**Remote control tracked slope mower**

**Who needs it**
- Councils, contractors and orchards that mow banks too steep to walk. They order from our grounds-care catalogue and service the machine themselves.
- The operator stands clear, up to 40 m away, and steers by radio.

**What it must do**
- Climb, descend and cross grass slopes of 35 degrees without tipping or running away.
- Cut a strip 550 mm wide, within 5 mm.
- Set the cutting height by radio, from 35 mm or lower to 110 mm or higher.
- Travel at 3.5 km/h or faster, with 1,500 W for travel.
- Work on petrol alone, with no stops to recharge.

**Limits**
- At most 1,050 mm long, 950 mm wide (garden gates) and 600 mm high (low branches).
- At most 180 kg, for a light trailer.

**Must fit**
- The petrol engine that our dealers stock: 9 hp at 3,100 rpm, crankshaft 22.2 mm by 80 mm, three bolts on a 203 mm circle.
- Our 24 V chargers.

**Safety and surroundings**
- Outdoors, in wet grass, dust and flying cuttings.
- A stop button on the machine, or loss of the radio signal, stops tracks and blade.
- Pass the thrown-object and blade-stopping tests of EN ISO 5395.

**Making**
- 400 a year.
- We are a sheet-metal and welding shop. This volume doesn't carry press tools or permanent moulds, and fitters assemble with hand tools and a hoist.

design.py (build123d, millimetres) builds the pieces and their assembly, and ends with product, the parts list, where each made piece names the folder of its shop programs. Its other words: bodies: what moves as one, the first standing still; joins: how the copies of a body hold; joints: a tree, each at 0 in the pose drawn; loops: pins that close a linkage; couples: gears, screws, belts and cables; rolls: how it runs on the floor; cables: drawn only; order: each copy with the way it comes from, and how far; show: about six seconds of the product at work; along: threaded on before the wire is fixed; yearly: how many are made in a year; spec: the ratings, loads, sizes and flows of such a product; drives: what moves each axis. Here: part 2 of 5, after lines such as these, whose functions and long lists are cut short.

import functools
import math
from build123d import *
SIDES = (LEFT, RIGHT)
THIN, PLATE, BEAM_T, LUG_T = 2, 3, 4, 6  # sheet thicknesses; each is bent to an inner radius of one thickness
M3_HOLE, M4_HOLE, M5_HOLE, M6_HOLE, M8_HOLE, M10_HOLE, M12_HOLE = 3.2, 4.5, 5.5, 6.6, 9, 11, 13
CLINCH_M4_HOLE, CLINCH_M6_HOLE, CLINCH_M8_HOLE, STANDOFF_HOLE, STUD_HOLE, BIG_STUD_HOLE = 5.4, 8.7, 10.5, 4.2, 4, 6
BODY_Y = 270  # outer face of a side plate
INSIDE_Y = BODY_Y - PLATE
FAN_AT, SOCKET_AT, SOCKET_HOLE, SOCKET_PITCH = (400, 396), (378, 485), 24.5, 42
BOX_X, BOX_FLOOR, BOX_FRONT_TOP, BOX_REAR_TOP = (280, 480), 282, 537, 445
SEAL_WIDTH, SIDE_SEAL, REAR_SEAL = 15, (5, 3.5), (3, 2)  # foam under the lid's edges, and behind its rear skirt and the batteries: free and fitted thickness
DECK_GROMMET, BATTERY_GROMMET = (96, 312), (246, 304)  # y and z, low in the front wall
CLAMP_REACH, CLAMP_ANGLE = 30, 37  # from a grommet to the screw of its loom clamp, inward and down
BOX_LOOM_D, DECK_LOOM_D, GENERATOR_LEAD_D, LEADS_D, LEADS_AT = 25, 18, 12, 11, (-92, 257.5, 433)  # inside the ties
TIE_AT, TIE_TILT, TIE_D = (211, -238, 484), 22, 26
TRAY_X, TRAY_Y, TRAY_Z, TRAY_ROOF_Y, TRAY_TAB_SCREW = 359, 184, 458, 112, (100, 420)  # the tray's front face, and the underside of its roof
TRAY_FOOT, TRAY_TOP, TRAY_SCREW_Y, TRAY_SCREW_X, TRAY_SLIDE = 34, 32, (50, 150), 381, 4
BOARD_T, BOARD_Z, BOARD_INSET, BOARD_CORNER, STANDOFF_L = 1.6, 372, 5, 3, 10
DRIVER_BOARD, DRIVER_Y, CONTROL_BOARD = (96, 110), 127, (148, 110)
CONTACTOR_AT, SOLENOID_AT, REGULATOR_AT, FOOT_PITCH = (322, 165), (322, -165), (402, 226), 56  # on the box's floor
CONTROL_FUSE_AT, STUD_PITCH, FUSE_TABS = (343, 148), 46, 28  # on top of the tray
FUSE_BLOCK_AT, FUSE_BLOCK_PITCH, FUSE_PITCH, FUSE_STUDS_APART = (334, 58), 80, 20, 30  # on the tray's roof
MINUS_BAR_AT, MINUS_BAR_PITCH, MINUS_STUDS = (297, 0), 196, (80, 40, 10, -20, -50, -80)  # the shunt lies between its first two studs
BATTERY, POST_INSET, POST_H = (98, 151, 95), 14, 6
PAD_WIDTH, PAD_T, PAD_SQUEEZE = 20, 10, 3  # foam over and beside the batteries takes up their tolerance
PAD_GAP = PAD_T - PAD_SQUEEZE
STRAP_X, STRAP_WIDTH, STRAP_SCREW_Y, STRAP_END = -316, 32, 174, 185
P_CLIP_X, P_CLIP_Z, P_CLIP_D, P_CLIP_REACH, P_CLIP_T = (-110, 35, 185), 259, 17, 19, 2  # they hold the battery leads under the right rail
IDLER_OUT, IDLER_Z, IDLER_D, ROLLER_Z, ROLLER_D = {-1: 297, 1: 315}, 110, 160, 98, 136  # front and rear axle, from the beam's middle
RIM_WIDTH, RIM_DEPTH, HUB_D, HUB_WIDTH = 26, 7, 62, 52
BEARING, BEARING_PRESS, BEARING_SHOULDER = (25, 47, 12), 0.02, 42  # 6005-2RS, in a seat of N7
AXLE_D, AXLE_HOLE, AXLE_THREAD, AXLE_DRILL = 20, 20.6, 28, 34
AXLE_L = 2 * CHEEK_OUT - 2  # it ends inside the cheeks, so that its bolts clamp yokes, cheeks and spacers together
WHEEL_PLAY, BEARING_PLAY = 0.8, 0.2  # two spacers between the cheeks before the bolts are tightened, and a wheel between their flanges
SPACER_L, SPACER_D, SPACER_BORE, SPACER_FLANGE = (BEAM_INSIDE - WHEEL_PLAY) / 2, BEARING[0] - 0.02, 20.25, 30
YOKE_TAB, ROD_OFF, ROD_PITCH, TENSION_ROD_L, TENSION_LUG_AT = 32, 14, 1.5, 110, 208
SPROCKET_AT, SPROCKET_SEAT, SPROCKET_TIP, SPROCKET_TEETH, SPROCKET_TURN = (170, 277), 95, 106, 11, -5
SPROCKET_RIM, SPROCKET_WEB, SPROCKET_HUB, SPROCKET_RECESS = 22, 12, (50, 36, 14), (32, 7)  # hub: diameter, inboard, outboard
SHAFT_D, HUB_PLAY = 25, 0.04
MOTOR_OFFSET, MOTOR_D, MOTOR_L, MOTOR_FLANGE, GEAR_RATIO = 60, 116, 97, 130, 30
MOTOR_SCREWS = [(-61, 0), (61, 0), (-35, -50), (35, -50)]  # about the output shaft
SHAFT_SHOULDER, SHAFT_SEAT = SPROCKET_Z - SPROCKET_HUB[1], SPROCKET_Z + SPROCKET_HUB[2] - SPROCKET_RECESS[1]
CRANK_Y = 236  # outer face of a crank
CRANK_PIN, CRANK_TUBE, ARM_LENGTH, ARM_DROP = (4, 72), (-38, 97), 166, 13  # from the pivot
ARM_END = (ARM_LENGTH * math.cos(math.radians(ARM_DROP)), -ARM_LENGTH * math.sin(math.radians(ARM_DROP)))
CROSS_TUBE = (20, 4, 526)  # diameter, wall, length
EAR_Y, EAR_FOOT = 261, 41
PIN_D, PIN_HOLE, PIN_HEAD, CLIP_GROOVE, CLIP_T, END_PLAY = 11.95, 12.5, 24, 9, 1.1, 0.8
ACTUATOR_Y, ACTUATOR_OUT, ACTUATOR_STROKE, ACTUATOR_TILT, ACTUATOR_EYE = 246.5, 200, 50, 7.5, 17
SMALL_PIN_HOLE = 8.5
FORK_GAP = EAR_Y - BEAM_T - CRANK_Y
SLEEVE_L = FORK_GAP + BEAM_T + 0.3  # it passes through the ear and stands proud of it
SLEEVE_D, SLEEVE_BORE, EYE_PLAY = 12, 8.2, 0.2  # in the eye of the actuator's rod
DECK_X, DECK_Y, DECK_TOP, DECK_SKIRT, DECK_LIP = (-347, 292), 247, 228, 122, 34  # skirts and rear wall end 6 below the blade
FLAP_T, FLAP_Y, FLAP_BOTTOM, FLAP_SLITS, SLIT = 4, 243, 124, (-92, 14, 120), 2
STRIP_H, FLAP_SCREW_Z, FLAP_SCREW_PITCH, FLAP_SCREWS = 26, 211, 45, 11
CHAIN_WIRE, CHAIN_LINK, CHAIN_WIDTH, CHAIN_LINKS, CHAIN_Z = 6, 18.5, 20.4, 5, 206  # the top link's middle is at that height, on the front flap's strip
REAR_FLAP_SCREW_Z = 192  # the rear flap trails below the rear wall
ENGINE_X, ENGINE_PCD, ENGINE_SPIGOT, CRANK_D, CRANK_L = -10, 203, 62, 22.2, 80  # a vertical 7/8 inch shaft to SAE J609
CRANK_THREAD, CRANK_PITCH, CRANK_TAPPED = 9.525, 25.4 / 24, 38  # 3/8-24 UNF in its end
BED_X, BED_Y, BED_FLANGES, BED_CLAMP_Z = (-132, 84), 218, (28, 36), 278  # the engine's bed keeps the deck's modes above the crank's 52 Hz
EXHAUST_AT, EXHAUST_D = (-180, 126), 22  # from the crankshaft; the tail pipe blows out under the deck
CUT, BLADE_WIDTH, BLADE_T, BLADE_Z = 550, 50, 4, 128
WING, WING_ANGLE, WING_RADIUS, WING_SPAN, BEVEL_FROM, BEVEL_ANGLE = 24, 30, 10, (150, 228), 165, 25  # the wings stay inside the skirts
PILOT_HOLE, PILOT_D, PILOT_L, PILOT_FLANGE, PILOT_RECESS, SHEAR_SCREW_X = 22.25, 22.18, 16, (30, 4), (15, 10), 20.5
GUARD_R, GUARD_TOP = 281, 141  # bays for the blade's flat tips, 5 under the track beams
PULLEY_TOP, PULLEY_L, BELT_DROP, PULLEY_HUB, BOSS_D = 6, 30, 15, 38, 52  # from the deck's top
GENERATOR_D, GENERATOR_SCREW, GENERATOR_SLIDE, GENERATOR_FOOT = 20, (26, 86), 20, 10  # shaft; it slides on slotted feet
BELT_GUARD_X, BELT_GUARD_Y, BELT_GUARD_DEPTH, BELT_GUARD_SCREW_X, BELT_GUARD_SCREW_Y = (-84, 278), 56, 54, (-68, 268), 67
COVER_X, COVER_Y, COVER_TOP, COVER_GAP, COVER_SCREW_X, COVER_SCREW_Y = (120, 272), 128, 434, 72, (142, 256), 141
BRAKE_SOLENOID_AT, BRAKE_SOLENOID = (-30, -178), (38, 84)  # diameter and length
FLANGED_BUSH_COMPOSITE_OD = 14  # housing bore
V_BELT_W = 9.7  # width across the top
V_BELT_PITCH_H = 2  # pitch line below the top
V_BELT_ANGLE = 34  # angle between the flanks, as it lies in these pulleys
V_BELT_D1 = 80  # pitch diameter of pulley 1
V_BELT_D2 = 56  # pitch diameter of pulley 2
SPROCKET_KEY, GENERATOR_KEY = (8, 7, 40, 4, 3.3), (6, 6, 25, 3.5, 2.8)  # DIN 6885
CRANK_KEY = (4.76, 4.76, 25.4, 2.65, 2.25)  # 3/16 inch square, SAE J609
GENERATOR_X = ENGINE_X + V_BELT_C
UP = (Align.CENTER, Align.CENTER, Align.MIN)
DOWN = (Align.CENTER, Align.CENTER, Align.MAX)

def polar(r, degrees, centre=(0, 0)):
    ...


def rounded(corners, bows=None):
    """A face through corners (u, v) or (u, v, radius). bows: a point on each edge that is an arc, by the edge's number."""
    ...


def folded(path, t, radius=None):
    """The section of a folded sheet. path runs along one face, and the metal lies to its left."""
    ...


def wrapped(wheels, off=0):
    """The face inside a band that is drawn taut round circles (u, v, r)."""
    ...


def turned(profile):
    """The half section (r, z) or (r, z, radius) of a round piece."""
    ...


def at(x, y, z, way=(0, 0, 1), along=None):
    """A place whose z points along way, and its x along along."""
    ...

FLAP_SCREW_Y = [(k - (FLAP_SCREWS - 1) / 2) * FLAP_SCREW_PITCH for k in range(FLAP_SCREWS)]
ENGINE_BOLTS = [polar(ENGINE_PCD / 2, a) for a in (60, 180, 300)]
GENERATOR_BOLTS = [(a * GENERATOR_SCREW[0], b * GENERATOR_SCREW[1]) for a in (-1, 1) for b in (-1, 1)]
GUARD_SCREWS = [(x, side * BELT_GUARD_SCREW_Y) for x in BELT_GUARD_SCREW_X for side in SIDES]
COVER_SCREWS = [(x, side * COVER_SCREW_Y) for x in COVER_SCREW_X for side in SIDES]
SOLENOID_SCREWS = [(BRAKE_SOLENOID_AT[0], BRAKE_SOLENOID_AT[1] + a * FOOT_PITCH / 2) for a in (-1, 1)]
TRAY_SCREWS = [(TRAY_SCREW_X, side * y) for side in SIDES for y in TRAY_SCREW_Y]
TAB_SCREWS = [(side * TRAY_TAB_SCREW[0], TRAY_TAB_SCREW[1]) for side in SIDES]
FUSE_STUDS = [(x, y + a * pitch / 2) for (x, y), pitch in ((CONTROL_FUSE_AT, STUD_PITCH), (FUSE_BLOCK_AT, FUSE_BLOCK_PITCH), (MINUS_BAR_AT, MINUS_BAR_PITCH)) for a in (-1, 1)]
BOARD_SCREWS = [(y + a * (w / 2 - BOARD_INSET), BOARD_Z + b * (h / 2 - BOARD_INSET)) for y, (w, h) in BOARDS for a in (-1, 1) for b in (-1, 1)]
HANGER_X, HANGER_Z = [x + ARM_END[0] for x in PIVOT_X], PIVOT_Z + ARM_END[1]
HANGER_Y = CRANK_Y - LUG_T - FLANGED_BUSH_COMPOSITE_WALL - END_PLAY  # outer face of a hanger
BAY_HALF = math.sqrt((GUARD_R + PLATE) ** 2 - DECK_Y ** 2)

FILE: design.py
def wheel_half(d):
    """One side of a cast wheel's section, from the hub's corner out to the rim."""
    r, hub = d / 2, HUB_D / 2
    return [(hub - 0.5, HUB_WIDTH / 2), (hub + 0.5, 9, 4), (r - RIM_DEPTH - 1, 3.5, 3), (r - RIM_DEPTH, RIM_WIDTH / 2)]


def wheel_rim(d):
    return [(d / 2 - 1.5, RIM_WIDTH / 2), (d / 2, RIM_WIDTH / 2 - 1.5), (d / 2, 1.5 - RIM_WIDTH / 2), (d / 2 - 1.5, -RIM_WIDTH / 2)]


SEAT_R, SEAT_FLOOR = (BEARING[1] - BEARING_PRESS) / 2, HUB_WIDTH / 2 - BEARING[2]  # a bearing is pressed in from each side, down to its shoulder
WHEEL_SEAT = [(SEAT_R + 0.5, HUB_WIDTH / 2), (SEAT_R, HUB_WIDTH / 2 - 0.5), (SEAT_R, SEAT_FLOOR), (BEARING_SHOULDER / 2, SEAT_FLOOR)]


def wheel(d):
    half = WHEEL_SEAT[::-1] + wheel_half(d)
    with BuildPart() as part:
        revolve(turned(half + wheel_rim(d) + [(u, -v, *radius) for u, v, *radius in half[::-1]]))
    return part.part


def make_idler():
    return wheel(IDLER_D)


def make_roller():
    return wheel(ROLLER_D)


def make_wheel_axle():
    r, end, point = AXLE_D / 2, AXLE_L / 2, 5.1 / math.tan(math.radians(70))
    with BuildPart() as part:
        revolve(turned([(0, 0), (r, 0), (r, end - 1), (r - 1, end), (6, end), (6, end - AXLE_THREAD), (5.1, end - AXLE_THREAD), (5.1, end - AXLE_DRILL), (0, end - AXLE_DRILL - point)]))  # M12
        mirror(about=Plane.XY)
    return part.part


SPACER_SEAT = (HUB_WIDTH + BEARING_PLAY) / 2
SPACER_PROFILE = [(SPACER_D / 2 - 0.5, 0), (SPACER_D / 2, 0.5), (SPACER_D / 2, SPACER_SEAT), (SPACER_FLANGE / 2, SPACER_SEAT), (SPACER_FLANGE / 2, SPACER_L - 1), (SPACER_FLANGE / 2 - 1, SPACER_L)]


def make_wheel_spacer():
    """A flanged sleeve that is pushed through a bearing from outside; the two of a wheel butt in its middle, at z = 0."""
    with BuildPart() as spacer:
        revolve(turned([(SPACER_BORE / 2, 0), *SPACER_PROFILE, (SPACER_BORE / 2, SPACER_L)]))
    return spacer.part


def make_tension_yoke():
    """Lies on the cheek under the axle bolt; the rod is welded to its upright tab."""
    with BuildPart() as yoke:
        extrude(Plane.XZ * folded([(-18, 0), (YOKE_TAB, 0), (YOKE_TAB, 26)], BEAM_T), amount=16, both=True)
        chamfer(yoke.edges().filter_by(Axis.Z).group_by(Axis.X)[0], 6)
        Hole(M12_HOLE / 2)
    return yoke.part


def hub_bore(d, low, high):
    """The section of a hub's bore for a shaft of d, with a lead-in at both ends."""
    r = (d + HUB_PLAY) / 2
    return [(r + 0.5, high), (r, high - 0.5), (r, low + 0.5), (r + 0.5, low)]


def keyway(d, key):
    """It lies toward +x."""
    with BuildSketch() as way:
        Rectangle(d / 2 + key[4], key[0], align=(Align.MIN, Align.CENTER))
    return way.sketch


SPROCKET_DRAFT = 2


def sprocket_outline():
    """The rim with its teeth, at the parting."""
    corners, bows, pitch = [], {}, 360 / SPROCKET_TEETH
    for k in range(SPROCKET_TEETH):
        corners += [(*polar(r, k * pitch + a), 3) for r, a in ((SPROCKET_SEAT, -8), (SPROCKET_TIP, -3.5), (SPROCKET_TIP, 3.5), (SPROCKET_SEAT, 8))]
        bows[4 * k + 3] = polar(SPROCKET_SEAT, (k + 0.5) * pitch)
    return rounded(corners, bows)


def sprocket_casting(stock=0):
    """stock: what the hub's faces carry for turning."""
    hub, lean = SPROCKET_HUB[0] / 2, math.tan(math.radians(SPROCKET_DRAFT))
    window = rounded([(*polar(34, -20), 6), (*polar(73, -34), 9), (*polar(73, 34), 9), (*polar(34, 20), 6)], {1: (73, 0)})
    with BuildPart() as casting:
        extrude(sprocket_outline(), amount=SPROCKET_RIM / 2, taper=SPROCKET_DRAFT, dir=(0, 0, 1))
        revolve(turned([(0, SPROCKET_WEB / 2), (SPROCKET_SEAT - 14, SPROCKET_WEB / 2, 3), (SPROCKET_SEAT - 12, SPROCKET_RIM / 2 + 1), (0, SPROCKET_RIM / 2 + 1)]), mode=Mode.SUBTRACT)
        for turn in range(0, 360, 90):
            extrude(Rot(0, 0, turn) * window, amount=SPROCKET_WEB / 2 + 0.1, taper=-SPROCKET_DRAFT, dir=(0, 0, 1), mode=Mode.SUBTRACT)
        mirror(about=Plane.XY)
        for way, top in ((-1, SPROCKET_HUB[1] + stock), (1, SPROCKET_HUB[2] + stock)):
            web = way * SPROCKET_WEB / 2
            revolve(turned([(0, 0), (hub + 4, 0), (hub + 4, web), (hub + 0.5, web, 3), (hub + 0.5 - (top - SPROCKET_WEB / 2) * lean, way * top), (0, way * top)]))
    return casting.part


RECESS_FLOOR = SPROCKET_HUB[2] - SPROCKET_RECESS[1]
SPROCKET_BORE = [(SPROCKET_RECESS[0] / 2, SPROCKET_HUB[2]), (SPROCKET_RECESS[0] / 2, RECESS_FLOOR), *hub_bore(SHAFT_D, -SPROCKET_HUB[1], RECESS_FLOOR)]


def make_sprocket():
    with BuildPart() as sprocket:
        add(sprocket_casting())
        revolve(turned([(0, SPROCKET_HUB[2]), *SPROCKET_BORE, (0, -SPROCKET_HUB[1])]), mode=Mode.SUBTRACT)
        extrude(keyway(SHAFT_D, SPROCKET_KEY), amount=SPROCKET_HUB[1], both=True, mode=Mode.SUBTRACT)
    return sprocket.part


def key_seat(d, key, z):
    """The floor of a shaft's keyway: z points out of the shaft along +x, and the key lies along the shaft."""
    return at(d / 2 - key[3], 0, z, (1, 0, 0), (0, 0, 1))


def key_slot(d, key, z):
    with BuildSketch(Plane(key_seat(d, key, z))) as slot:
        SlotOverall(key[2], key[0])
    return slot.sketch


# The gearmotor: z is the output shaft, outward from the side plate's outer face
GEAR_WHEEL_R, GEAR_FACE, CAN_SPAN = 45.5, (12, 30), (-82, -20)
SHAFT_END, SHAFT_KEY = SHAFT_SEAT - 1, (SHAFT_SHOULDER + SHAFT_SEAT - 1) / 2


def make_gearmotor_gear_case():
    with BuildPart() as case:
        with Locations((0, MOTOR_OFFSET, 0)):
            Cylinder(MOTOR_FLANGE / 2, 7, align=UP)
            chamfer(case.edges().group_by(Axis.Z)[-1], 1.5)
            Cylinder(MOTOR_D / 2, -CAN_SPAN[1], align=DOWN)  # front bell, with the planetary stage
        extrude(wrapped([(0, 0, 52), (0, MOTOR_OFFSET, 24)]), amount=37, dir=(0, 0, 1))
        fillet(case.edges().group_by(Axis.Z)[-1], 4)
        with Locations(*MOTOR_SCREWS):
            Cylinder(11, 24, align=UP)
            Cylinder(4, 20, align=UP, mode=Mode.SUBTRACT)  # M8
        Cylinder(27, SHAFT_SHOULDER - 3, align=UP)  # nose, with the outer bearing and the lip seal
        with Locations((0, MOTOR_OFFSET, 7)), PolarLocations(56, 5, 0, 180, endpoint=True):
            Cylinder(2.5, 4, mode=Mode.SUBTRACT)  # sunk screws of the front bell
        extrude(Plane.XY.offset(GEAR_FACE[0] - 1) * wrapped([(0, 0, GEAR_WHEEL_R + 1.5), (0, MOTOR_OFFSET, 17)]), amount=GEAR_FACE[1] - GEAR_FACE[0] + 2, dir=(0, 0, 1), mode=Mode.SUBTRACT)
        with Locations((0, 0, 2)):
            Cylinder(15.05, SHAFT_SHOULDER, align=UP, mode=Mode.SUBTRACT)
        with Locations((0, MOTOR_OFFSET, GEAR_FACE[0])):
            Cylinder(7.55, 40, align=DOWN, mode=Mode.SUBTRACT)
    return case.part


def make_gearmotor_can():
    """Steel can with its field magnets."""
    with BuildPart() as can:
        with BuildSketch(Plane.XY.offset(CAN_SPAN[0])), Locations((0, MOTOR_OFFSET)):
            Circle(MOTOR_D / 2 - 1)
            Circle(43, mode=Mode.SUBTRACT)
        extrude(amount=CAN_SPAN[1] - CAN_SPAN[0])
    return can.part


def make_gearmotor_end_bell():
    """It holds the brushes, the rear bearing and the spring brake."""
    with BuildPart() as bell:
        with Locations((0, MOTOR_OFFSET, CAN_SPAN[0])):
            Cylinder(MOTOR_D / 2, MOTOR_L + CAN_SPAN[0], align=DOWN)
            fillet(bell.edges().group_by(Axis.Z)[0], 3)
            Cylinder(7.55, 12, align=DOWN, mode=Mode.SUBTRACT)
            with Locations((0, 0, -4)):
                Cylinder(36, 4, align=DOWN, mode=Mode.SUBTRACT)  # room of the brake disc
            with Locations((0, 30, -MOTOR_L - CAN_SPAN[0])):
                Box(30, 24, 18, align=DOWN)  # terminal box
    return bell.part


def make_gearmotor_armature():
    """About its own axis: brake disc, commutator, stack and the pinion that leaves the planetary stage."""
    rear, front, pinion = CAN_SPAN[0], CAN_SPAN[1], MOTOR_OFFSET - GEAR_WHEEL_R - 0.3
    with BuildPart() as armature:
        revolve(turned([(0, rear - 11.5), (7.5, rear - 11.5), (7.5, rear - 7.5), (35, rear - 7.5), (35, rear - 4.5), (7.5, rear - 4.5), (7.5, rear + 1), (16, rear + 1), (16, rear + 10),
                        (42, rear + 10), (42, front - 2), (7.5, front - 2), (7.5, GEAR_FACE[0]), (pinion, GEAR_FACE[0]), (pinion, GEAR_FACE[1]), (0, GEAR_FACE[1])]))
    return armature.part


def make_gearmotor_shaft():
    low, high = GEAR_FACE
    with BuildPart() as shaft:
        revolve(turned([(0, 2.5), (15, 2.5), (15, low), (GEAR_WHEEL_R, low), (GEAR_WHEEL_R, high), (15, high), (15, SHAFT_SHOULDER), (SHAFT_D / 2, SHAFT_SHOULDER),
                        (SHAFT_D / 2, SHAFT_END - 0.5), (SHAFT_D / 2 - 0.5, SHAFT_END), (5, SHAFT_END), (5, SHAFT_END - 22), (0, SHAFT_END - 22)]))  # M10 in the end
        extrude(key_slot(SHAFT_D, SPROCKET_KEY, SHAFT_KEY), amount=SPROCKET_KEY[3], mode=Mode.SUBTRACT)
    return shaft.part


# ---------------------------------------------------------------- lift

def crank(front):
    """A bell crank about its pivot: the lower arm carries the deck, the upper one is pushed."""
    upper = [(0, 0, 19), (*CRANK_PIN, 12)] + [(*CRANK_TUBE, 17)] * front
    with BuildPart() as plate:
        with BuildSketch() as outline:
            add(wrapped([(0, 0, 19), (*ARM_END, 15)]))
            add(wrapped(upper))
            fillet(outline.vertices().sort_by_distance((17, 14, 0))[0], 15)
            with Locations((0, 0), ARM_END):
                Circle(FLANGED_BUSH_COMPOSITE_OD / 2, mode=Mode.SUBTRACT)
            with Locations(CRANK_PIN):
                Circle(SMALL_PIN_HOLE / 2, mode=Mode.SUBTRACT)
            if front:
                with Locations(CRANK_TUBE):
                    Circle(CROSS_TUBE[0] / 2 + 0.2, mode=Mode.SUBTRACT)
        extrude(amount=LUG_T / 2, both=True)
    return plate.part


def make_front_crank():
    return crank(True)


def make_rear_crank():
    return crank(False)


def make_crank_ear():
    """With the crank it forms the fork for the actuator's rod."""
    with BuildPart() as ear:
        with BuildSketch():
            add(wrapped([(-17, EAR_FOOT + 4, 4), (8, EAR_FOOT + 4, 4), (*CRANK_PIN, 12), (*CRANK_TUBE, 16)]))
            with Locations(CRANK_PIN):
                Circle(SLEEVE_D / 2 + 0.2, mode=Mode.SUBTRACT)
            with Locations(CRANK_TUBE):
                Circle(CROSS_TUBE[0] / 2 + 0.2, mode=Mode.SUBTRACT)
        extrude(amount=BEAM_T / 2, both=True)
    return ear.part


def make_ear_bridge():
    """Ties the foot of the ear to the crank."""
    with BuildPart() as bridge:
        Box(22, FORK_GAP, BEAM_T, align=UP)
    return bridge.part


def make_eye_sleeve():
    """It is pushed through the ear and the rod's eye, and the front crank bolt clamps it to the crank."""
    with BuildPart() as sleeve:
        Cylinder(SLEEVE_D / 2, SLEEVE_L, align=UP)
        chamfer(sleeve.edges().filter_by(GeomType.CIRCLE), 0.3)
        Hole(SLEEVE_BORE / 2)
    return sleeve.part


def make_cross_tube():
    d, wall, length = CROSS_TUBE
    with BuildPart() as tube:
        Cylinder(d / 2, length)
        Hole(d / 2 - wall)
    return tube.part


WASHER_M12, WASHER_M8, THICK_WASHER = 2.5, 1.6, 4  # thicknesses
PIVOT_GRIP = BODY_Y - CRANK_Y + LUG_T + END_PLAY + WASHER_M12
HANGER_GRIP = CRANK_Y - HANGER_Y + LUG_T + END_PLAY + WASHER_M12


def pin_profile(grip):
    """A headed pin, head on z = 0, with a groove for a DIN 6799 clip beyond its grip."""
    r, head, groove = PIN_D / 2, PIN_HEAD / 2, -grip - CLIP_T - 0.05
    return [(0, 5), (head - 1, 5), (head, 4), (head, 0), (r, 0), (r, -grip), (CLIP_GROOVE / 2, -grip), (CLIP_GROOVE / 2, groove), (r, groove), (r, -grip - 3.7), (r - 0.8, -grip - 4.5), (0, -grip - 4.5)]


def make_pivot_pin():
    with BuildPart() as pin:
        revolve(turned(pin_profile(PIVOT_GRIP)))
    return pin.part


def make_hanger_pin():
    with BuildPart() as pin:
        revolve(turned(pin_profile(HANGER_GRIP)))
    return pin.part


# The actuator: z runs from the rear pin to the rod's eye, y along the pins, and the motor lies toward +x
ACTUATOR_GEARBOX, ACTUATOR_TUBE_END, ACTUATOR_CAP, ACTUATOR_MOTOR = (14, 36), 122, 12, (40, 38, 66)


def make_actuator_housing():
    (low, high), (off, d, _) = ACTUATOR_GEARBOX, ACTUATOR_MOTOR
    with BuildPart() as housing:
        extrude(Plane.XY.offset(low) * wrapped([(0, 0, d / 2), (off, 0, d / 2)]), amount=high - low, dir=(0, 0, 1))
        fillet(housing.edges().group_by(Axis.Z)[0], 4)
        with BuildSketch(Plane.XY.offset(high - 5)):
            add(wrapped([(0, 0, d / 2), (off, 0, d / 2)], 1))
            add(wrapped([(0, 0, d / 2), (off, 0, d / 2)], -0.7), mode=Mode.SUBTRACT)
        extrude(amount=0.8, mode=Mode.SUBTRACT)  # seam of the gearbox's cover
        with Locations(*[(off / 2 + 1, a * (d / 2 - 5), high) for a in (-1, 1)]):
            Cylinder(4.5, 7, align=UP)  # bosses of the cover's screws
            Cylinder(2.8, 9, align=UP)
        with BuildSketch(Plane.XY.offset(high)):
            RectangleRounded(36, 31, 9)
        extrude(amount=ACTUATOR_TUBE_END - high)
        with Locations((off, 0, high)):
            Cylinder(d / 2 - 0.5, 6, align=UP)  # the motor's front bell
        with BuildSketch(Plane.XZ):
            add(rounded([(-9, low + 1), (-9, -9, 8), (9, -9, 8), (9, low + 1)]))
            Circle(4.1, mode=Mode.SUBTRACT)
        extrude(amount=ACTUATOR_EYE / 2, both=True)
        with Locations((0, 0, ACTUATOR_TUBE_END)):
            Cylinder(12.15, ACTUATOR_STROKE + 12, align=DOWN, mode=Mode.SUBTRACT)  # the nut runs here
        with Locations((0, 0, high)):
            Cylinder(5, ACTUATOR_TUBE_END - high, align=UP)  # lead screw
    return housing.part


def make_actuator_motor():
    off, d, length = ACTUATOR_MOTOR
    with BuildPart() as motor:
        with Locations((off, 0, ACTUATOR_GEARBOX[1] + 6)):
            Cylinder(d / 2 - 0.5, length - 6, align=UP)
    return motor.part


def make_actuator_motor_cap():
    off, d, length = ACTUATOR_MOTOR
    with BuildPart() as cap:
        with Locations((off, 0, ACTUATOR_GEARBOX[1] + length)):
            Cylinder(d / 2 - 0.3, 4, align=UP)
            fillet(cap.edges().group_by(Axis.Z)[-1], 1.5)
            Cylinder(6, 7, align=UP)
            fillet(cap.edges().group_by(Axis.Z)[-1], 2)
    return cap.part


def make_actuator_wiper():
    with BuildPart() as cap:
        with BuildSketch(Plane.XY.offset(ACTUATOR_TUBE_END)):
            RectangleRounded(37, 32, 10)
        extrude(amount=ACTUATOR_CAP)
        fillet(cap.edges().group_by(Axis.Z)[-1], 3)
        Cylinder(10.1, 2 * ACTUATOR_OUT, mode=Mode.SUBTRACT)
    return cap.part


def make_actuator_rod():
    """Drawn fully out."""
    nut, tip = ACTUATOR_TUBE_END - 12, ACTUATOR_OUT + 11
    with BuildPart() as rod:
        revolve(turned([(5.1, nut), (12, nut), (12, ACTUATOR_TUBE_END), (10, ACTUATOR_TUBE_END), (10, tip - 2), (8, tip), (0, tip), (0, ACTUATOR_OUT - 15), (5.1, ACTUATOR_OUT - 15)]))
        with Locations(at(0, 0, ACTUATOR_OUT, (0, 1, 0))):
            Cylinder((SLEEVE_D + EYE_PLAY) / 2, 30, mode=Mode.SUBTRACT)
    return rod.part


# ---------------------------------------------------------------- deck

def make_deck():
    """Its top lies on z = 0. The skirts are cut away where the blade's tips pass into the bays, and are welded to the rear wall."""
    (front, rear), bend = DECK_X, 2 * PLATE
    skirt = DECK_TOP - DECK_SKIRT
    with BuildPart() as deck:
        extrude(Plane.XZ * folded([(rear, -skirt), (rear, 0), (front, 0), (front, -DECK_LIP)], PLATE), amount=DECK_Y - bend - PLATE, both=True)
        extrude(Plane.YZ.offset(front + bend + PLATE) * folded([(DECK_Y, -skirt), (DECK_Y, 0), (-DECK_Y, 0), (-DECK_Y, -skirt)], PLATE), amount=rear - front - 2 * (bend + PLATE), dir=(1, 0, 0))
        with BuildSketch(Plane.XZ.offset(DECK_Y), Plane.XZ.offset(PLATE - DECK_Y)):  # the skirts run on to close the corners
            add(rounded([(front + 0.5, -skirt, 6), (rear - 0.5, -skirt), (rear - 0.5, -bend - PLATE), (front + 0.5, -bend - PLATE)]))
        extrude(amount=-PLATE)
        with BuildSketch(Plane.YZ.offset(rear)), Locations((0, -skirt)):  # and so does the rear wall
            Rectangle(2 * (DECK_Y - PLATE - 0.5), skirt - bend - PLATE, align=(Align.CENTER, Align.MIN))
        extrude(amount=-PLATE)
        with BuildSketch(Plane.XZ), Locations((ENGINE_X, -skirt)):
            Rectangle(2 * BAY_HALF, 2 * (GUARD_TOP - THIN - DECK_SKIRT))
        extrude(amount=DECK_Y, both=True, mode=Mode.SUBTRACT)
        with BuildSketch():
            with Locations((ENGINE_X, 0)):
                Circle(ENGINE_SPIGOT / 2 + 0.3)
                with Locations(*ENGINE_BOLTS):
                    Circle(M10_HOLE / 2)
                with Locations(EXHAUST_AT):
                    Circle(EXHAUST_D / 2 + 3)
            with Locations((GENERATOR_X, 0)):
                SlotCenterToCenter(GENERATOR_SLIDE, 28)
                with Locations(*GENERATOR_BOLTS):
                    Circle(CLINCH_M8_HOLE / 2)
            with Locations(*GUARD_SCREWS, *COVER_SCREWS, *SOLENOID_SCREWS):
                Circle(CLINCH_M6_HOLE / 2)
        extrude(amount=-PLATE, mode=Mode.SUBTRACT)
        for x, z in ((front, FLAP_SCREW_Z), (rear - PLATE, REAR_FLAP_SCREW_Z)):
            with BuildSketch(Plane.YZ.offset(x)), Locations(*[(y, z - DECK_TOP) for y in FLAP_SCREW_Y]):
                Circle(M6_HOLE / 2)
            extrude(amount=PLATE, mode=Mode.SUBTRACT)
    return deck.part


def make_engine_bed():
    """A channel that is welded across the deck; its underside lies on z = 0."""
    (front, rear), (low, high) = BED_X, BED_FLANGES
    with BuildPart() as bed:
        extrude(Plane.XZ * folded([(front, low), (front, 0), (rear, 0), (rear, high)], PLATE), amount=BED_Y, both=True)
        with Locations((ENGINE_X, 0)):
            Hole(ENGINE_SPIGOT / 2 + 0.3)
            with Locations(*ENGINE_BOLTS):
                Hole(M10_HOLE / 2)
        with Locations(*GUARD_SCREWS[:2]):
            Hole(8)  # round the deck's nuts
        with Locations(*SOLENOID_SCREWS):
            Hole(M8_HOLE / 2)
        with Locations(at(rear, -DECK_GROMMET[0], BED_CLAMP_Z - CLAMP_REACH - DECK_TOP, (1, 0, 0))):
            Cylinder(M4_HOLE / 2, 3 * PLATE, mode=Mode.SUBTRACT)
    return bed.part


def make_bay_roof():
    """A segment about the blade's axis, toward +y."""
    with BuildPart() as roof:
        extrude(rounded([(-BAY_HALF, DECK_Y), (BAY_HALF, DECK_Y), (BAY_HALF, DECK_Y + THIN), (-BAY_HALF, DECK_Y + THIN)], {2: (0, GUARD_R + PLATE)}), amount=THIN, dir=(0, 0, 1))
    return roof.part


def make_bay_wall():
    """Its outer face runs on from the ends of the skirt's cut-out."""
    outer = GUARD_R + PLATE
    half = math.degrees(math.asin(BAY_HALF / outer))
    with BuildPart() as wall:
        extrude(rounded([polar(GUARD_R, 90 - half), polar(outer, 90 - half), polar(outer, 90 + half), polar(GUARD_R, 90 + half)], {1: (0, outer), 3: (0, GUARD_R)}),
                amount=GUARD_TOP - THIN - DECK_SKIRT, dir=(0, 0, 1))
    return wall.part


def make_deck_hanger():
    foot = DECK_TOP - HANGER_Z
    with BuildPart() as hanger:
        with BuildSketch():
            add(rounded([(-26, foot), (26, foot), polar(15, 25), polar(15, 155)], {2: (0, 15)}))
            Circle(PIN_HOLE / 2, mode=Mode.SUBTRACT)
        extrude(amount=LUG_T / 2, both=True)
    return hanger.part


FLAP_FOOT, SLIT_TOP = FLAP_BOTTOM - FLAP_SCREW_Z, -STRIP_H / 2 - 4
FLAP_OUTLINE = [(-FLAP_Y, FLAP_FOOT, 2), *((a * SLIT / 2 - y, z) for y in FLAP_SLITS[::-1] for a, z in ((-1, FLAP_FOOT), (-1, SLIT_TOP), (1, SLIT_TOP), (1, FLAP_FOOT))),
                (FLAP_Y, FLAP_FOOT, 2), (FLAP_Y, STRIP_H / 2, 2), (-FLAP_Y, STRIP_H / 2, 2)]


def make_flap():
    """About the row of screws."""
    with BuildPart() as flap:
        with BuildSketch():
            add(rounded(FLAP_OUTLINE))
            with Locations(*[(y, 0) for y in FLAP_SCREW_Y]):
                Circle(M6_HOLE / 2, mode=Mode.SUBTRACT)
        extrude(amount=FLAP_T)
    return flap.part


def make_flap_strip():
    with BuildPart() as strip:
        with BuildSketch():
            RectangleRounded(2 * FLAP_Y, STRIP_H, 2)
            with Locations(*[(y, 0) for y in FLAP_SCREW_Y]):
                Circle(M6_HOLE / 2, mode=Mode.SUBTRACT)
        extrude(amount=PLATE)
    return strip.part


def make_guard_chain():
    """It hangs straight down from its top link, whose middle is the origin; the links are drawn as one."""
    with BuildPart() as chain:
        for k in range(CHAIN_LINKS):
            with BuildSketch(Plane.YZ if k % 2 else Plane.XZ), Locations((0, -k * CHAIN_LINK)):
                SlotOverall(CHAIN_LINK + 2 * CHAIN_WIRE, CHAIN_WIDTH, rotation=90)
                SlotOverall(CHAIN_LINK - 1, CHAIN_WIDTH - 2 * CHAIN_WIRE, rotation=90, mode=Mode.SUBTRACT)  # a little short, so that the links run together
            extrude(amount=CHAIN_WIRE / 2, both=True)
    return chain.part


BLADE_TIP = math.floor(math.sqrt(CUT ** 2 - BLADE_WIDTH ** 2) / 2)
BLADE_LAND = 0.5  # left blunt at the cutting edge


def make_blade():
    """It turns clockwise from above: each end has a ground leading edge and a raised trailing wing."""
    half, root = BLADE_WIDTH / 2, BLADE_WIDTH / 2 + 2 * BLADE_T
    run = (BLADE_T - BLADE_LAND) / math.tan(math.radians(BEVEL_ANGLE))
    with BuildPart() as blade:
        Box(2 * BLADE_TIP, BLADE_WIDTH, BLADE_T, align=UP)
        for turn in (0, 180):
            extrude(Plane.YZ.rotated((0, 0, turn)).offset(WING_SPAN[0]) * folded([(0, 0), (root, 0), polar(WING, WING_ANGLE, (root, 0))], BLADE_T, WING_RADIUS), amount=WING_SPAN[1] - WING_SPAN[0], dir=(*polar(1, turn), 0))
            extrude(Plane.YZ.rotated((0, 0, turn)).offset(BEVEL_FROM) * rounded([(-half, BLADE_LAND), (run - half, BLADE_T), (-half, BLADE_T)]), amount=BLADE_TIP, dir=(*polar(1, turn), 0), mode=Mode.SUBTRACT)
        Hole(PILOT_HOLE / 2)
        with Locations((-SHEAR_SCREW_X, 0), (SHEAR_SCREW_X, 0)):
            Hole(M5_HOLE / 2)
    return blade.part


BOSS_L = DECK_TOP - PULLEY_TOP - PULLEY_L - BLADE_Z - BLADE_T
BOSS_PROFILE = [(BOSS_D / 2 - 0.5, 0), (BOSS_D / 2, 0.5), (BOSS_D / 2, BOSS_L - 0.5), (BOSS_D / 2 - 0.5, BOSS_L)]
SHEAR_THREAD, SHEAR_DRILL, BLADE_BOLT_L = 11, 14, 1.75 * 25.4


def make_blade_boss():
    """It drives the blade by friction and two soft M5 screws, which shear on a stone before the crankshaft twists."""
    with BuildPart() as boss:
        revolve(turned(BOSS_PROFILE + hub_bore(CRANK_D, 0, BOSS_L)))
        extrude(keyway(CRANK_D, CRANK_KEY), amount=BOSS_L, mode=Mode.SUBTRACT)
        with Locations((0, -SHEAR_SCREW_X), (0, SHEAR_SCREW_X)):
            Cylinder(2.5, SHEAR_THREAD, align=UP, mode=Mode.SUBTRACT)  # M5
            Cylinder(2.1, SHEAR_DRILL, align=UP, mode=Mode.SUBTRACT)
    return boss.part


PILOT_BORE = 10
PILOT_PROFILE = [(PILOT_D / 2 - 1, PILOT_L), (PILOT_D / 2, PILOT_L - 1), (PILOT_D / 2, 0), (PILOT_FLANGE[0] / 2, 0), (PILOT_FLANGE[0] / 2, 1 - PILOT_FLANGE[1]), (PILOT_FLANGE[0] / 2 - 1, -PILOT_FLANGE[1])]
PILOT_SEAT = PILOT_RECESS[1] - PILOT_FLANGE[1]


def make_blade_pilot():
    """It centres the blade in the boss's bore, clamps it at z = 0, and hides the head of the centre screw."""
    with BuildPart() as pilot:
        revolve(turned([*PILOT_PROFILE, (PILOT_RECESS[0] / 2, -PILOT_FLANGE[1]), (PILOT_RECESS[0] / 2, PILOT_SEAT), (PILOT_BORE / 2, PILOT_SEAT), (PILOT_BORE / 2, PILOT_L)]))
    return pilot.part


GROOVE_DEPTH, PULLEY_RIM = 11, 16  # groove SPZ, ISO 4183


def pulley_profile(pitch_d):
    """From the top face at z = 0 down: the rim with its groove, then the hub."""
    r, middle = pitch_d / 2 + V_BELT_PITCH_H, PULLEY_TOP - BELT_DROP
    foot = V_BELT_W / 2 - GROOVE_DEPTH * math.tan(math.radians(V_BELT_ANGLE / 2))
    low = middle - PULLEY_RIM / 2
    return [(r - 0.5, 0), (r, -0.5), (r, middle + V_BELT_W / 2), (r - GROOVE_DEPTH, middle + foot), (r - GROOVE_DEPTH, middle - foot), (r, middle - V_BELT_W / 2),
            (r, low + 0.5), (r - 0.5, low), (PULLEY_HUB / 2, low, 2), (PULLEY_HUB / 2, 0.5 - PULLEY_L), (PULLEY_HUB / 2 - 0.5, -PULLEY_L)]


def pulley(pitch_d, bore, key):
    with BuildPart() as part:
        revolve(turned(pulley_profile(pitch_d) + hub_bore(bore, -PULLEY_L, 0)[::-1]))
        extrude(keyway(bore, key), amount=-PULLEY_L, mode=Mode.SUBTRACT)
    return part.part


def make_engine_pulley():
    return pulley(V_BELT_D1, CRANK_D, CRANK_KEY)


def make_generator_pulley():
    return pulley(V_BELT_D2, GENERATOR_D, GENERATOR_KEY)


def make_belt_guard():
    """A closed pan under the deck that keeps the cuttings off the belt; its flanges lie on z = 0. It comes off over the blade boss."""
    (front, rear), y, edge, floor, bend = BELT_GUARD_X, BELT_GUARD_Y, BELT_GUARD_SCREW_Y + 9, PLATE - BELT_GUARD_DEPTH, 2 * THIN
    relief, inside = bend + THIN, y - THIN
    with BuildPart() as guard:
        extrude(Plane.YZ.offset(front) * folded([(edge, 0), (inside, 0), (inside, floor + THIN), (-inside, floor + THIN), (-inside, 0), (-edge, 0)], THIN), amount=rear - front, dir=(1, 0, 0))
        with Locations((front, 0, floor), (rear, 0, floor)):
            Box(2 * relief, 2 * y, 2 * relief, mode=Mode.SUBTRACT)  # bend reliefs; they drain the corners
        extrude(Plane.XZ * folded([(front, -0.5), (front, floor), (rear, floor), (rear, -0.5)], THIN), amount=y - relief, both=True)
        with BuildSketch(Plane.YZ.offset(front), Plane.YZ.offset(rear - THIN)), Locations((0, floor + relief)):  # the end walls reach to the sides
            Rectangle(2 * inside - 1, -0.5 - floor - relief, align=(Align.CENTER, Align.MIN))
        extrude(amount=THIN)
        with Locations(*GUARD_SCREWS):
            Hole(M6_HOLE / 2)
        with Locations((ENGINE_X, 0)):
            Hole(BOSS_D / 2 + 2)
    return guard.part


def make_generator_cover():
    """Its feet lie on z = 0. It is open to the rear, and shelters the loops of the deck's leads."""
    (front, rear), y, edge, top, bend = COVER_X, COVER_Y, COVER_SCREW_Y + 10, COVER_TOP - DECK_TOP, 2 * THIN
    with BuildPart() as cover:
        extrude(Plane.YZ.offset(front + bend + THIN) * folded([(edge, THIN), (y, THIN), (y, top), (-y, top), (-y, THIN), (-edge, THIN)], THIN), amount=rear - front - bend - THIN, dir=(1, 0, 0))
        extrude(Plane.XZ * folded([(rear, top), (front, top), (front, COVER_GAP)], THIN), amount=y - bend - THIN, both=True)
        with BuildSketch(Plane.YZ.offset(front)), Locations((0, (top + COVER_GAP) / 2)), GridLocations(20, 0, 9, 1):
            SlotOverall(70, 5, rotation=90)
        extrude(amount=THIN, mode=Mode.SUBTRACT)
        with BuildSketch(Plane.XZ):
            for z, count in ((77, 5), (149, 8)):
                with Locations((front + 30, z)), GridLocations(14, 0, count, 1, align=Align.MIN):
                    SlotOverall(58, 5, rotation=90)
        extrude(amount=y, both=True, mode=Mode.SUBTRACT)
        with Locations(*COVER_SCREWS):
            Cylinder(M6_HOLE / 2, 2 * bend, mode=Mode.SUBTRACT)
    return cover.part


# The engine: z is the crankshaft, up from the mounting face
ENGINE_DECK, SHROUD_TOP = 128, 196
CRANK_SHOULDER = PLATE + PULLEY_TOP
ENGINE_KEYS = (-CRANK_SHOULDER - PULLEY_L / 2, 19 - CRANK_L)
STARTER_PLUG, BRAKE_LEVER = (84, -DECK_GROMMET[0], BED_CLAMP_Z - DECK_TOP - PLATE), (94, -62, 118)  # where the leads and the brake's cable end

def make_engine_block():
    with BuildPart() as block:
        with BuildSketch():
            Circle(70)
            for x, y in ENGINE_BOLTS:
                add(wrapped([(0, 0, 26), (x, y, 14)]))
        extrude(amount=26)
        Cylinder(ENGINE_SPIGOT / 2, PLATE, align=DOWN)
        with BuildSketch(Plane.XY.offset(18)):
            RectangleRounded(170, 156, 55)
        extrude(amount=ENGINE_DECK - 18)  # sump and crankcase
        with Locations(at(-70, 0, 78, (-1, 0, 0))):
            Cylinder(40, 130, align=UP)  # cylinder and head
            with BuildSketch(*[Plane.YZ.offset(-96 - 9 * k) for k in range(11)]), Locations((0, 78)):
                RectangleRounded(112, 94, 18)
        extrude(amount=-3)  # fins
        with BuildSketch(Plane.YZ.offset(-198)), Locations((0, 78)):
            RectangleRounded(80, 76, 18)
        extrude(amount=-32, taper=10)  # valve cover
        with Locations(at(-150, -38, 84, (0, -1, 0))):
            Cylinder(15, 70, align=UP)  # inlet and carburettor
        with Locations((-150, -88, 44)):
            Cylinder(19, 44, align=UP)  # float bowl
        with Locations(at(-150, 38, 76, (0, 1, 0))):
            Cylinder(14, 50, align=UP)  # exhaust port
        with Locations((48, -96, 34)):
            Cylinder(30, ENGINE_DECK - 34, align=UP)  # starter motor
        with Locations(STARTER_PLUG):
            Box(14, 26, 22, align=(Align.MAX, Align.CENTER, Align.CENTER))  # its terminals, and the plug of the stop wire
        with Locations(BRAKE_LEVER):
            Box(34, 12, 10, align=(Align.MAX, Align.MIN, Align.CENTER))
            Box(10, 30, 10, align=(Align.CENTER, Align.MIN, Align.CENTER))  # lever of the flywheel brake
        with Locations((-25, -108, ENGINE_DECK - 8)):
            Box(96, 76, 3)  # governor and throttle plate
        with Locations((-45, -138, ENGINE_DECK - 7), (5, -138, ENGINE_DECK - 7)):
            Cylinder(4, 34, align=UP)  # lever posts
        with Locations((-20, -138, ENGINE_DECK + 24)):
            Box(76, 10, 3)  # arm of the choke
        with Locations((0, 0, 34)):
            Cylinder(62, 80, align=UP, mode=Mode.SUBTRACT)  # crank chamber
        Cylinder(12.55, 3 * ENGINE_DECK, mode=Mode.SUBTRACT)  # main bearings
        with Locations(*ENGINE_BOLTS):
            Cylinder(5, 26, align=UP, mode=Mode.SUBTRACT)  # M10
    return block.part


def make_engine_shroud():
    """Fan housing with the recoil starter and its handle."""
    plan = [(0, 0, 118), (-165, 52, 30), (-165, -52, 30)]
    with BuildPart() as shroud:
        extrude(Plane.XY.offset(ENGINE_DECK) * wrapped(plan), amount=SHROUD_TOP - ENGINE_DECK, dir=(0, 0, 1))
        fillet(shroud.edges().group_by(Axis.Z)[-1], 14)
        revolve(turned([(0, SHROUD_TOP), (92, SHROUD_TOP), (78, SHROUD_TOP + 36, 14), (0, SHROUD_TOP + 36)]))
        extrude(Plane.XY.offset(ENGINE_DECK + 3) * wrapped(plan, -8), amount=SHROUD_TOP - ENGINE_DECK - 10, dir=(0, 0, 1), mode=Mode.SUBTRACT)
        with Locations((0, 0, ENGINE_DECK)):
            Cylinder(72, SHROUD_TOP + 30 - ENGINE_DECK, align=UP, mode=Mode.SUBTRACT)
        with BuildSketch(Plane.XY.offset(SHROUD_TOP + 20)), PolarLocations(52, 18):
            SlotOverall(30, 6)
        extrude(amount=20, mode=Mode.SUBTRACT)  # air inlet
        with Locations(at(30, 80, SHROUD_TOP + 16, (0, 1, 0))):
            Cylinder(7, 40)
        with Locations(at(30, 104, SHROUD_TOP + 16, (1, 0, 0))):
            Cylinder(9, 64)  # starter handle
    return shroud.part


def make_engine_tank():
    with BuildPart() as tank:
        with Locations((20, 152, 146)):
            Box(150, 68, 100)
        fillet(tank.edges(), 16)
        with Locations((20, 152, 146)):
            Box(130, 56, 84, mode=Mode.SUBTRACT)
        with Locations((50, 154, 194)):
            Cylinder(22, 22, align=UP)  # filler cap
        with Locations((0, 100, 120)):
            Box(60, 44, 8)  # bracket to the crankcase
        with Locations((0, 0, 120)):
            Box(60, 156, 8, mode=Mode.SUBTRACT)
    return tank.part


def make_engine_air_cleaner():
    with BuildPart() as cleaner:
        with Locations((-144, -144, 132)):
            Box(104, 72, 140)
        fillet(cleaner.edges(), 18)
        with Locations((-144, -144, 172)):
            Box(108, 76, 1.5, mode=Mode.SUBTRACT)
            Box(100, 68, 1.5)  # the lid's seam
    return cleaner.part


def make_engine_silencer():
    with BuildPart() as silencer:
        with Locations((-150, 126, 76)):
            Box(124, 76, 92)
        fillet(silencer.edges(), 12)
        with BuildSketch(Plane.XZ.offset(-164)), Locations((-150, 76)), GridLocations(14, 0, 7, 1):
            SlotOverall(56, 6, rotation=90)
        extrude(amount=3, mode=Mode.SUBTRACT)  # heat shield
        with Locations((*EXHAUST_AT, -18)):
            Cylinder(EXHAUST_D / 2, 50, align=UP)  # tail pipe, with the spark arrester
            Cylinder(EXHAUST_D / 2 - 1.5, 60, align=UP, mode=Mode.SUBTRACT)
    return silencer.part


def make_engine_crankshaft():
    r, wheel = CRANK_D / 2, ENGINE_DECK + 8
    with BuildPart() as shaft:
        revolve(turned([(0, CRANK_TAPPED - CRANK_L), (CRANK_THREAD / 2, CRANK_TAPPED - CRANK_L), (CRANK_THREAD / 2, -CRANK_L),
                        (r - 1, -CRANK_L), (r, 1 - CRANK_L), (r, -CRANK_SHOULDER), (12.5, -CRANK_SHOULDER),
                        (12.5, 34.3), (52, 34.3), (52, 62), (16, 62), (16, 86), (52, 86), (52, 113.7), (12.5, 113.7),
                        (12.5, wheel), (85, wheel), (85, wheel + 34), (0, wheel + 34)]))  # webs and flywheel
        for z in ENGINE_KEYS:
            extrude(key_slot(CRANK_D, CRANK_KEY, z), amount=CRANK_KEY[3], mode=Mode.SUBTRACT)
    return shaft.part


GENERATOR_H, GENERATOR_KEY_Z = 130, -PULLEY_TOP - PULLEY_L / 2


def make_generator_stator():
    with BuildPart() as stator:
        with BuildSketch():
            RectangleRounded(96, 2 * GENERATOR_SCREW[1] + 24, 12)
            with Locations(*GENERATOR_BOLTS):
                SlotCenterToCenter(GENERATOR_SLIDE, M8_HOLE, mode=Mode.SUBTRACT)
        extrude(amount=GENERATOR_FOOT)
        Cylinder(50, GENERATOR_H, align=UP)
        fillet(stator.edges().group_by(Axis.Z)[-1], 6)
        with Locations((0, 0, 70)), PolarLocations(52, 20):
            Box(8, 3, 90)  # ribs
        with Locations((0, 0, 30)):
            Cylinder(31, 84, align=UP, mode=Mode.SUBTRACT)
        Cylinder(12.05, GENERATOR_H - 6, align=UP, mode=Mode.SUBTRACT)
    return stator.part


def make_generator_rotor():
    r, end = GENERATOR_D / 2, 1 - PULLEY_TOP - PULLEY_L
    with BuildPart() as rotor:
        revolve(turned([(0, end + 20), (4, end + 20), (4, end), (r, end), (r, -PULLEY_TOP), (12, -PULLEY_TOP), (12, 30.3), (30, 30.3), (30, 113.7), (12, 113.7), (12, GENERATOR_H - 7), (0, GENERATOR_H - 7)]))  # M8 in the end
        extrude(key_slot(GENERATOR_D, GENERATOR_KEY, GENERATOR_KEY_Z), amount=GENERATOR_KEY[3], mode=Mode.SUBTRACT)
    return rotor.part


# ---------------------------------------------------------------- electrics

def make_battery():
    depth, width, height = BATTERY
    with BuildPart() as battery:
        Box(depth, width, height, align=UP)
        fillet(battery.edges().filter_by(Axis.Z), 4)
        chamfer(battery.edges().group_by(Axis.Z)[0], 3)
        with Locations(*[(POST_INSET - depth / 2, a * (width / 2 - POST_INSET), height) for a in (-1, 1)]):
            Cylinder(7, 3, align=UP)
            Cylinder(4, POST_H, align=UP)  # M5 terminal screws
    return battery.part


def make_battery_strap():
    """Its feet lie on z = 0."""
    y, top = BATTERY[1] + PAD_GAP, BATTERY[2] + PAD_GAP
    with BuildPart() as strap:
        extrude(Plane.YZ * folded([(-STRAP_END, 0), (-y, 0), (-y, top), (y, top), (y, 0), (STRAP_END, 0)], THIN), amount=STRAP_WIDTH / 2, both=True)
        with Locations(*[(0, side * STRAP_SCREW_Y) for side in SIDES]):
            Hole(M6_HOLE / 2)
    return strap.part


def make_board_tray():
    """It stands on the box's floor with the boards on its back. Its roof carries the fuses, and is screwed to the front wall."""
    front, back, floor, top = BOX_X[0] + THIN, TRAY_X + THIN, BOX_FLOOR + THIN, TRAY_Z + THIN
    upright = [(back + TRAY_FOOT, floor + THIN), (back, floor + THIN), (back, top)]
    with BuildPart() as tray:
        extrude(Plane.XZ * folded([*upright, (back - TRAY_TOP, top)], THIN), amount=TRAY_Y, both=True)
        extrude(Plane.XZ * folded([*upright, (front, top), (front, TRAY_TAB_SCREW[1] - 12)], THIN), amount=TRAY_ROOF_Y, both=True)
        with Locations(*[(x, y, floor) for x, y in TRAY_SCREWS], *[at(front, y, z, (1, 0, 0)) for y, z in TAB_SCREWS]):
            Cylinder(CLINCH_M6_HOLE / 2, 3 * THIN, mode=Mode.SUBTRACT)
        with Locations(*[(x, y, top) for x, y in FUSE_STUDS]):
            Cylinder(STUD_HOLE / 2, 3 * THIN, mode=Mode.SUBTRACT)
        with BuildSketch(Plane.YZ.offset(TRAY_X)), Locations(*BOARD_SCREWS):
            Circle(STANDOFF_HOLE / 2)
        extrude(amount=THIN, mode=Mode.SUBTRACT)
    return tray.part


def foam_pad(length):
    with BuildPart() as pad:
        Box(PAD_WIDTH, length, PAD_T, align=DOWN)
    return pad.part


def make_battery_pad():
    return foam_pad(2 * BATTERY[1] - 20)


def make_side_pad():
    return foam_pad(60)


def make_rear_pad():
    with BuildPart() as pad:
        Box(2 * BATTERY[1] - 20, SEAL_WIDTH, REAR_SEAL[0], align=UP)
    return pad.part


def board(size):
    with BuildPart() as bare:
        with BuildSketch():
            RectangleRounded(*size, BOARD_CORNER)
            with GridLocations(size[0] - 2 * BOARD_INSET, size[1] - 2 * BOARD_INSET, 2, 2):
                Circle(M3_HOLE / 2, mode=Mode.SUBTRACT)
        extrude(amount=BOARD_T)
    return bare.part


def make_driver_board():
    return board(DRIVER_BOARD)


def make_control_board():
    return board(CONTROL_BOARD)


FOOT_T = 3


def mounting_foot(width):
    with BuildSketch() as foot:
        RectangleRounded(FOOT_PITCH + 16, width, 6)
        with GridLocations(FOOT_PITCH, 0, 2, 1):
            Circle(M6_HOLE / 2, mode=Mode.SUBTRACT)
    return foot.sketch


def solenoid_switch(d, height):
    """A coil can on a foot, with two studs and two coil tabs on its cap."""
    with BuildPart() as switch:
        extrude(mounting_foot(d), amount=FOOT_T)
        Cylinder(d / 2, height, align=UP)
        with Locations((0, 0, height)):
            Box(d, d + 4, 14, align=UP)
            with GridLocations(0, d - 14, 1, 2):
                Cylinder(3, 30, align=UP)
                Cylinder(5.5, 20, align=UP)
            with GridLocations(d - 8, 0, 2, 1):
                Box(0.8, 6.3, 22, align=UP)
    return switch.part


def make_contactor():
    return solenoid_switch(40, 56)


def make_starter_solenoid():
    return solenoid_switch(34, 38)


def make_brake_solenoid():
    """It lies along x and pulls the cable of the flywheel brake; its plunger is under the boot."""
    d, length = BRAKE_SOLENOID
    with BuildPart() as solenoid:
        extrude(Rot(0, 0, 90) * mounting_foot(44), amount=FOOT_T)
        Box(44, 20, d / 2, align=UP)
        with Locations(at(-length / 2, 0, FOOT_T + d / 2, (1, 0, 0))):
            Cylinder(d / 2, length, align=UP)
            Cylinder(9, length + 20, align=UP)  # boot and cable stop
    return solenoid.part


def stud_base(width, pitch):
    """A foot along y, with a hole for M4 at each end."""
    with BuildSketch() as foot:
        RectangleRounded(width, pitch + 12, 4)
        with GridLocations(0, pitch, 1, 2):
            Circle(M4_HOLE / 2, mode=Mode.SUBTRACT)
    return foot.sketch


FUSE_BODY, STUD_TOP = 12, 24  # heights from the underside of a holder's foot


def make_main_fuse():
    with BuildPart() as holder:
        extrude(stud_base(28, FOOT_PITCH), amount=FOOT_T)
        Box(26, 44, FUSE_BODY, align=UP)
        Box(12, 42, FUSE_BODY + 4, align=UP)  # fuse link
        with GridLocations(0, FUSE_STUDS_APART, 1, 2):
            Cylinder(2.5, STUD_TOP, align=UP)
            Cylinder(4.5, FUSE_BODY + 8, align=UP)
    return holder.part


def make_fuse_block():
    """Three bolt-down fuses on a common bar, which lies toward -x."""
    with BuildPart() as block:
        extrude(stud_base(44, FUSE_BLOCK_PITCH), amount=FOOT_T)
        Box(44, 3 * FUSE_PITCH + 4, FUSE_BODY, align=UP)
        with GridLocations(0, FUSE_PITCH, 1, 3):
            Box(42, 12, FUSE_BODY + 4, align=UP)  # fuse links
        with GridLocations(FUSE_STUDS_APART, FUSE_PITCH, 2, 3):
            Cylinder(2.5, STUD_TOP, align=UP)
            Cylinder(4.5, FUSE_BODY + 8, align=UP)
    return block.part


def make_minus_bar():
    with BuildPart() as bar:
        extrude(stud_base(20, MINUS_BAR_PITCH), amount=FOOT_T)
        Box(20, MINUS_BAR_PITCH - 16, FUSE_BODY, align=UP)
        Box(15, MINUS_BAR_PITCH - 20, FUSE_BODY + 4, align=UP)  # shunt and bar
        with Locations(*[(0, y) for y in MINUS_STUDS]):
            Cylinder(3, STUD_TOP, align=UP)
            Cylinder(5.5, FUSE_BODY + 8, align=UP)
    return bar.part


FUSE_TAB_TOP = 24


def make_control_fuse():
    """A blade fuse in its holder, with a tab at each end."""
    with BuildPart() as holder:
        extrude(stud_base(18, STUD_PITCH), amount=FOOT_T)
        Box(16, 34, 16, align=UP)
        Box(5, 19, 25, align=UP)  # fuse
        with GridLocations(0, FUSE_TABS, 1, 2):
            Box(6.3, 0.8, FUSE_TAB_TOP, align=UP)
    return holder.part


def make_regulator():
    with BuildPart() as regulator:
        extrude(mounting_foot(44), amount=FOOT_T)
        Box(22, 48, 84, align=UP)
        with Locations((0, 0, 8)), GridLocations(0, 7.5, 1, 7):
            Box(38, 2, 64, align=UP)  # fins
        with Locations((0, 0, 84)):
            Box(14, 36, 10, align=UP)  # plug
    return regulator.part


def make_receiver():
    with BuildPart() as receiver:
        Box(24, 46, 13, align=UP)
        fillet(receiver.edges().filter_by(Axis.Z), 2)
        with Locations((0, -17, 13)):
            Box(20, 8, 12, mode=Mode.SUBTRACT)  # well of the servo plugs
    return receiver.part


def make_aerial():
    with BuildPart() as aerial:
        revolve(turned([(0, -12), (3, -12), (3, 0), (6, 0), (6, 10), (4.5, 12), (4, 40, 3), (0, 40)]))  # M6 bulkhead
    return aerial.part


def make_charging_socket():
    """Oval flange, with the rubber cap shut over the three pins."""
    ear = SOCKET_PITCH / 2
    with BuildPart() as socket:
        with BuildSketch():
            add(wrapped([(-ear, 0, 6), (0, 0, 15)]))
            add(wrapped([(ear, 0, 6), (0, 0, 15)]))
            with GridLocations(SOCKET_PITCH, 0, 2, 1):
                Circle(M4_HOLE / 2, mode=Mode.SUBTRACT)
        extrude(amount=PLATE)
        with BuildSketch():
            RectangleRounded(30, 28, 9)
        extrude(amount=11)
        fillet(socket.edges().group_by(Axis.Z)[-1], 2)
        with Locations(at(0, 14, 7, (1, 0, 0))):
            Cylinder(3, 22)  # the cap's hinge
        Cylinder(SOCKET_HOLE / 2 - 0.25, 22, align=DOWN)
        with PolarLocations(5.5, 3, 90):
            Cylinder(1.5, 29, align=DOWN)  # solder cups
    return socket.part


def make_cable_tie():
    """Drawn shut round the left loom, with its lock toward +y."""
    with BuildPart() as tie:
        with BuildSketch():
            Circle(TIE_D / 2 + 1)
            with Locations((0, TIE_D / 2 + 3)):
                Rectangle(6, 5)
            Circle(TIE_D / 2, mode=Mode.SUBTRACT)
        extrude(amount=1.8, both=True)
    return tie.part


def loom_clamp(d):
    """A cable tie round z, on a saddle that is screwed to the wall toward +x."""
    with BuildPart() as clamp:
        with BuildSketch():
            with Locations((CLAMP_REACH - 3, 0)):
                RectangleRounded(18, 12, 3)
            with Locations((CLAMP_REACH, 0)):
                Circle(M4_HOLE / 2, mode=Mode.SUBTRACT)
        extrude(amount=FOOT_T)
        with BuildSketch(Plane.XY.offset(FOOT_T)):
            Circle(d / 2 + 1.3)
            Rectangle(CLAMP_REACH - 8, 8, align=(Align.MIN, Align.CENTER))
            Circle(d / 2, mode=Mode.SUBTRACT)
        extrude(amount=4.8)
    return clamp.part


def make_box_loom_clamp():
    return loom_clamp(BOX_LOOM_D)


def make_deck_loom_clamp():
    return loom_clamp(DECK_LOOM_D)


def make_generator_lead_clamp():
    return loom_clamp(GENERATOR_LEAD_D)


def make_p_clip():
    """A rubber-lined band along x; its tab lies on z = 0 round the stud, and its eye toward +y."""
    r = P_CLIP_D / 2
    with BuildPart() as clip:
        with BuildSketch(Plane.YZ):
            add(rounded([(-7, 0), (P_CLIP_REACH, 0), (P_CLIP_REACH, P_CLIP_T), (-7, P_CLIP_T)]))
            with Locations((P_CLIP_REACH, r + P_CLIP_T)):
                Circle(r + P_CLIP_T)
                Circle(r + 0.1, mode=Mode.SUBTRACT)
        extrude(amount=7.5, both=True)
        Hole(M6_HOLE / 2)
    return clip.part


def make_lead_clip():
    """A cable tie along x, on a self-adhesive base."""
    with BuildPart() as clip:
        Box(19, 19, 1.5, align=UP)
        Box(10, 10, 3.5, align=UP)
        with BuildSketch(Plane.YZ), Locations((0, INSIDE_Y - LEADS_AT[1])):
            Circle(LEADS_D / 2 + 1)
            Circle(LEADS_D / 2, mode=Mode.SUBTRACT)
        extrude(amount=1.8, both=True)
    return clip.part


GRILLE_T = 4
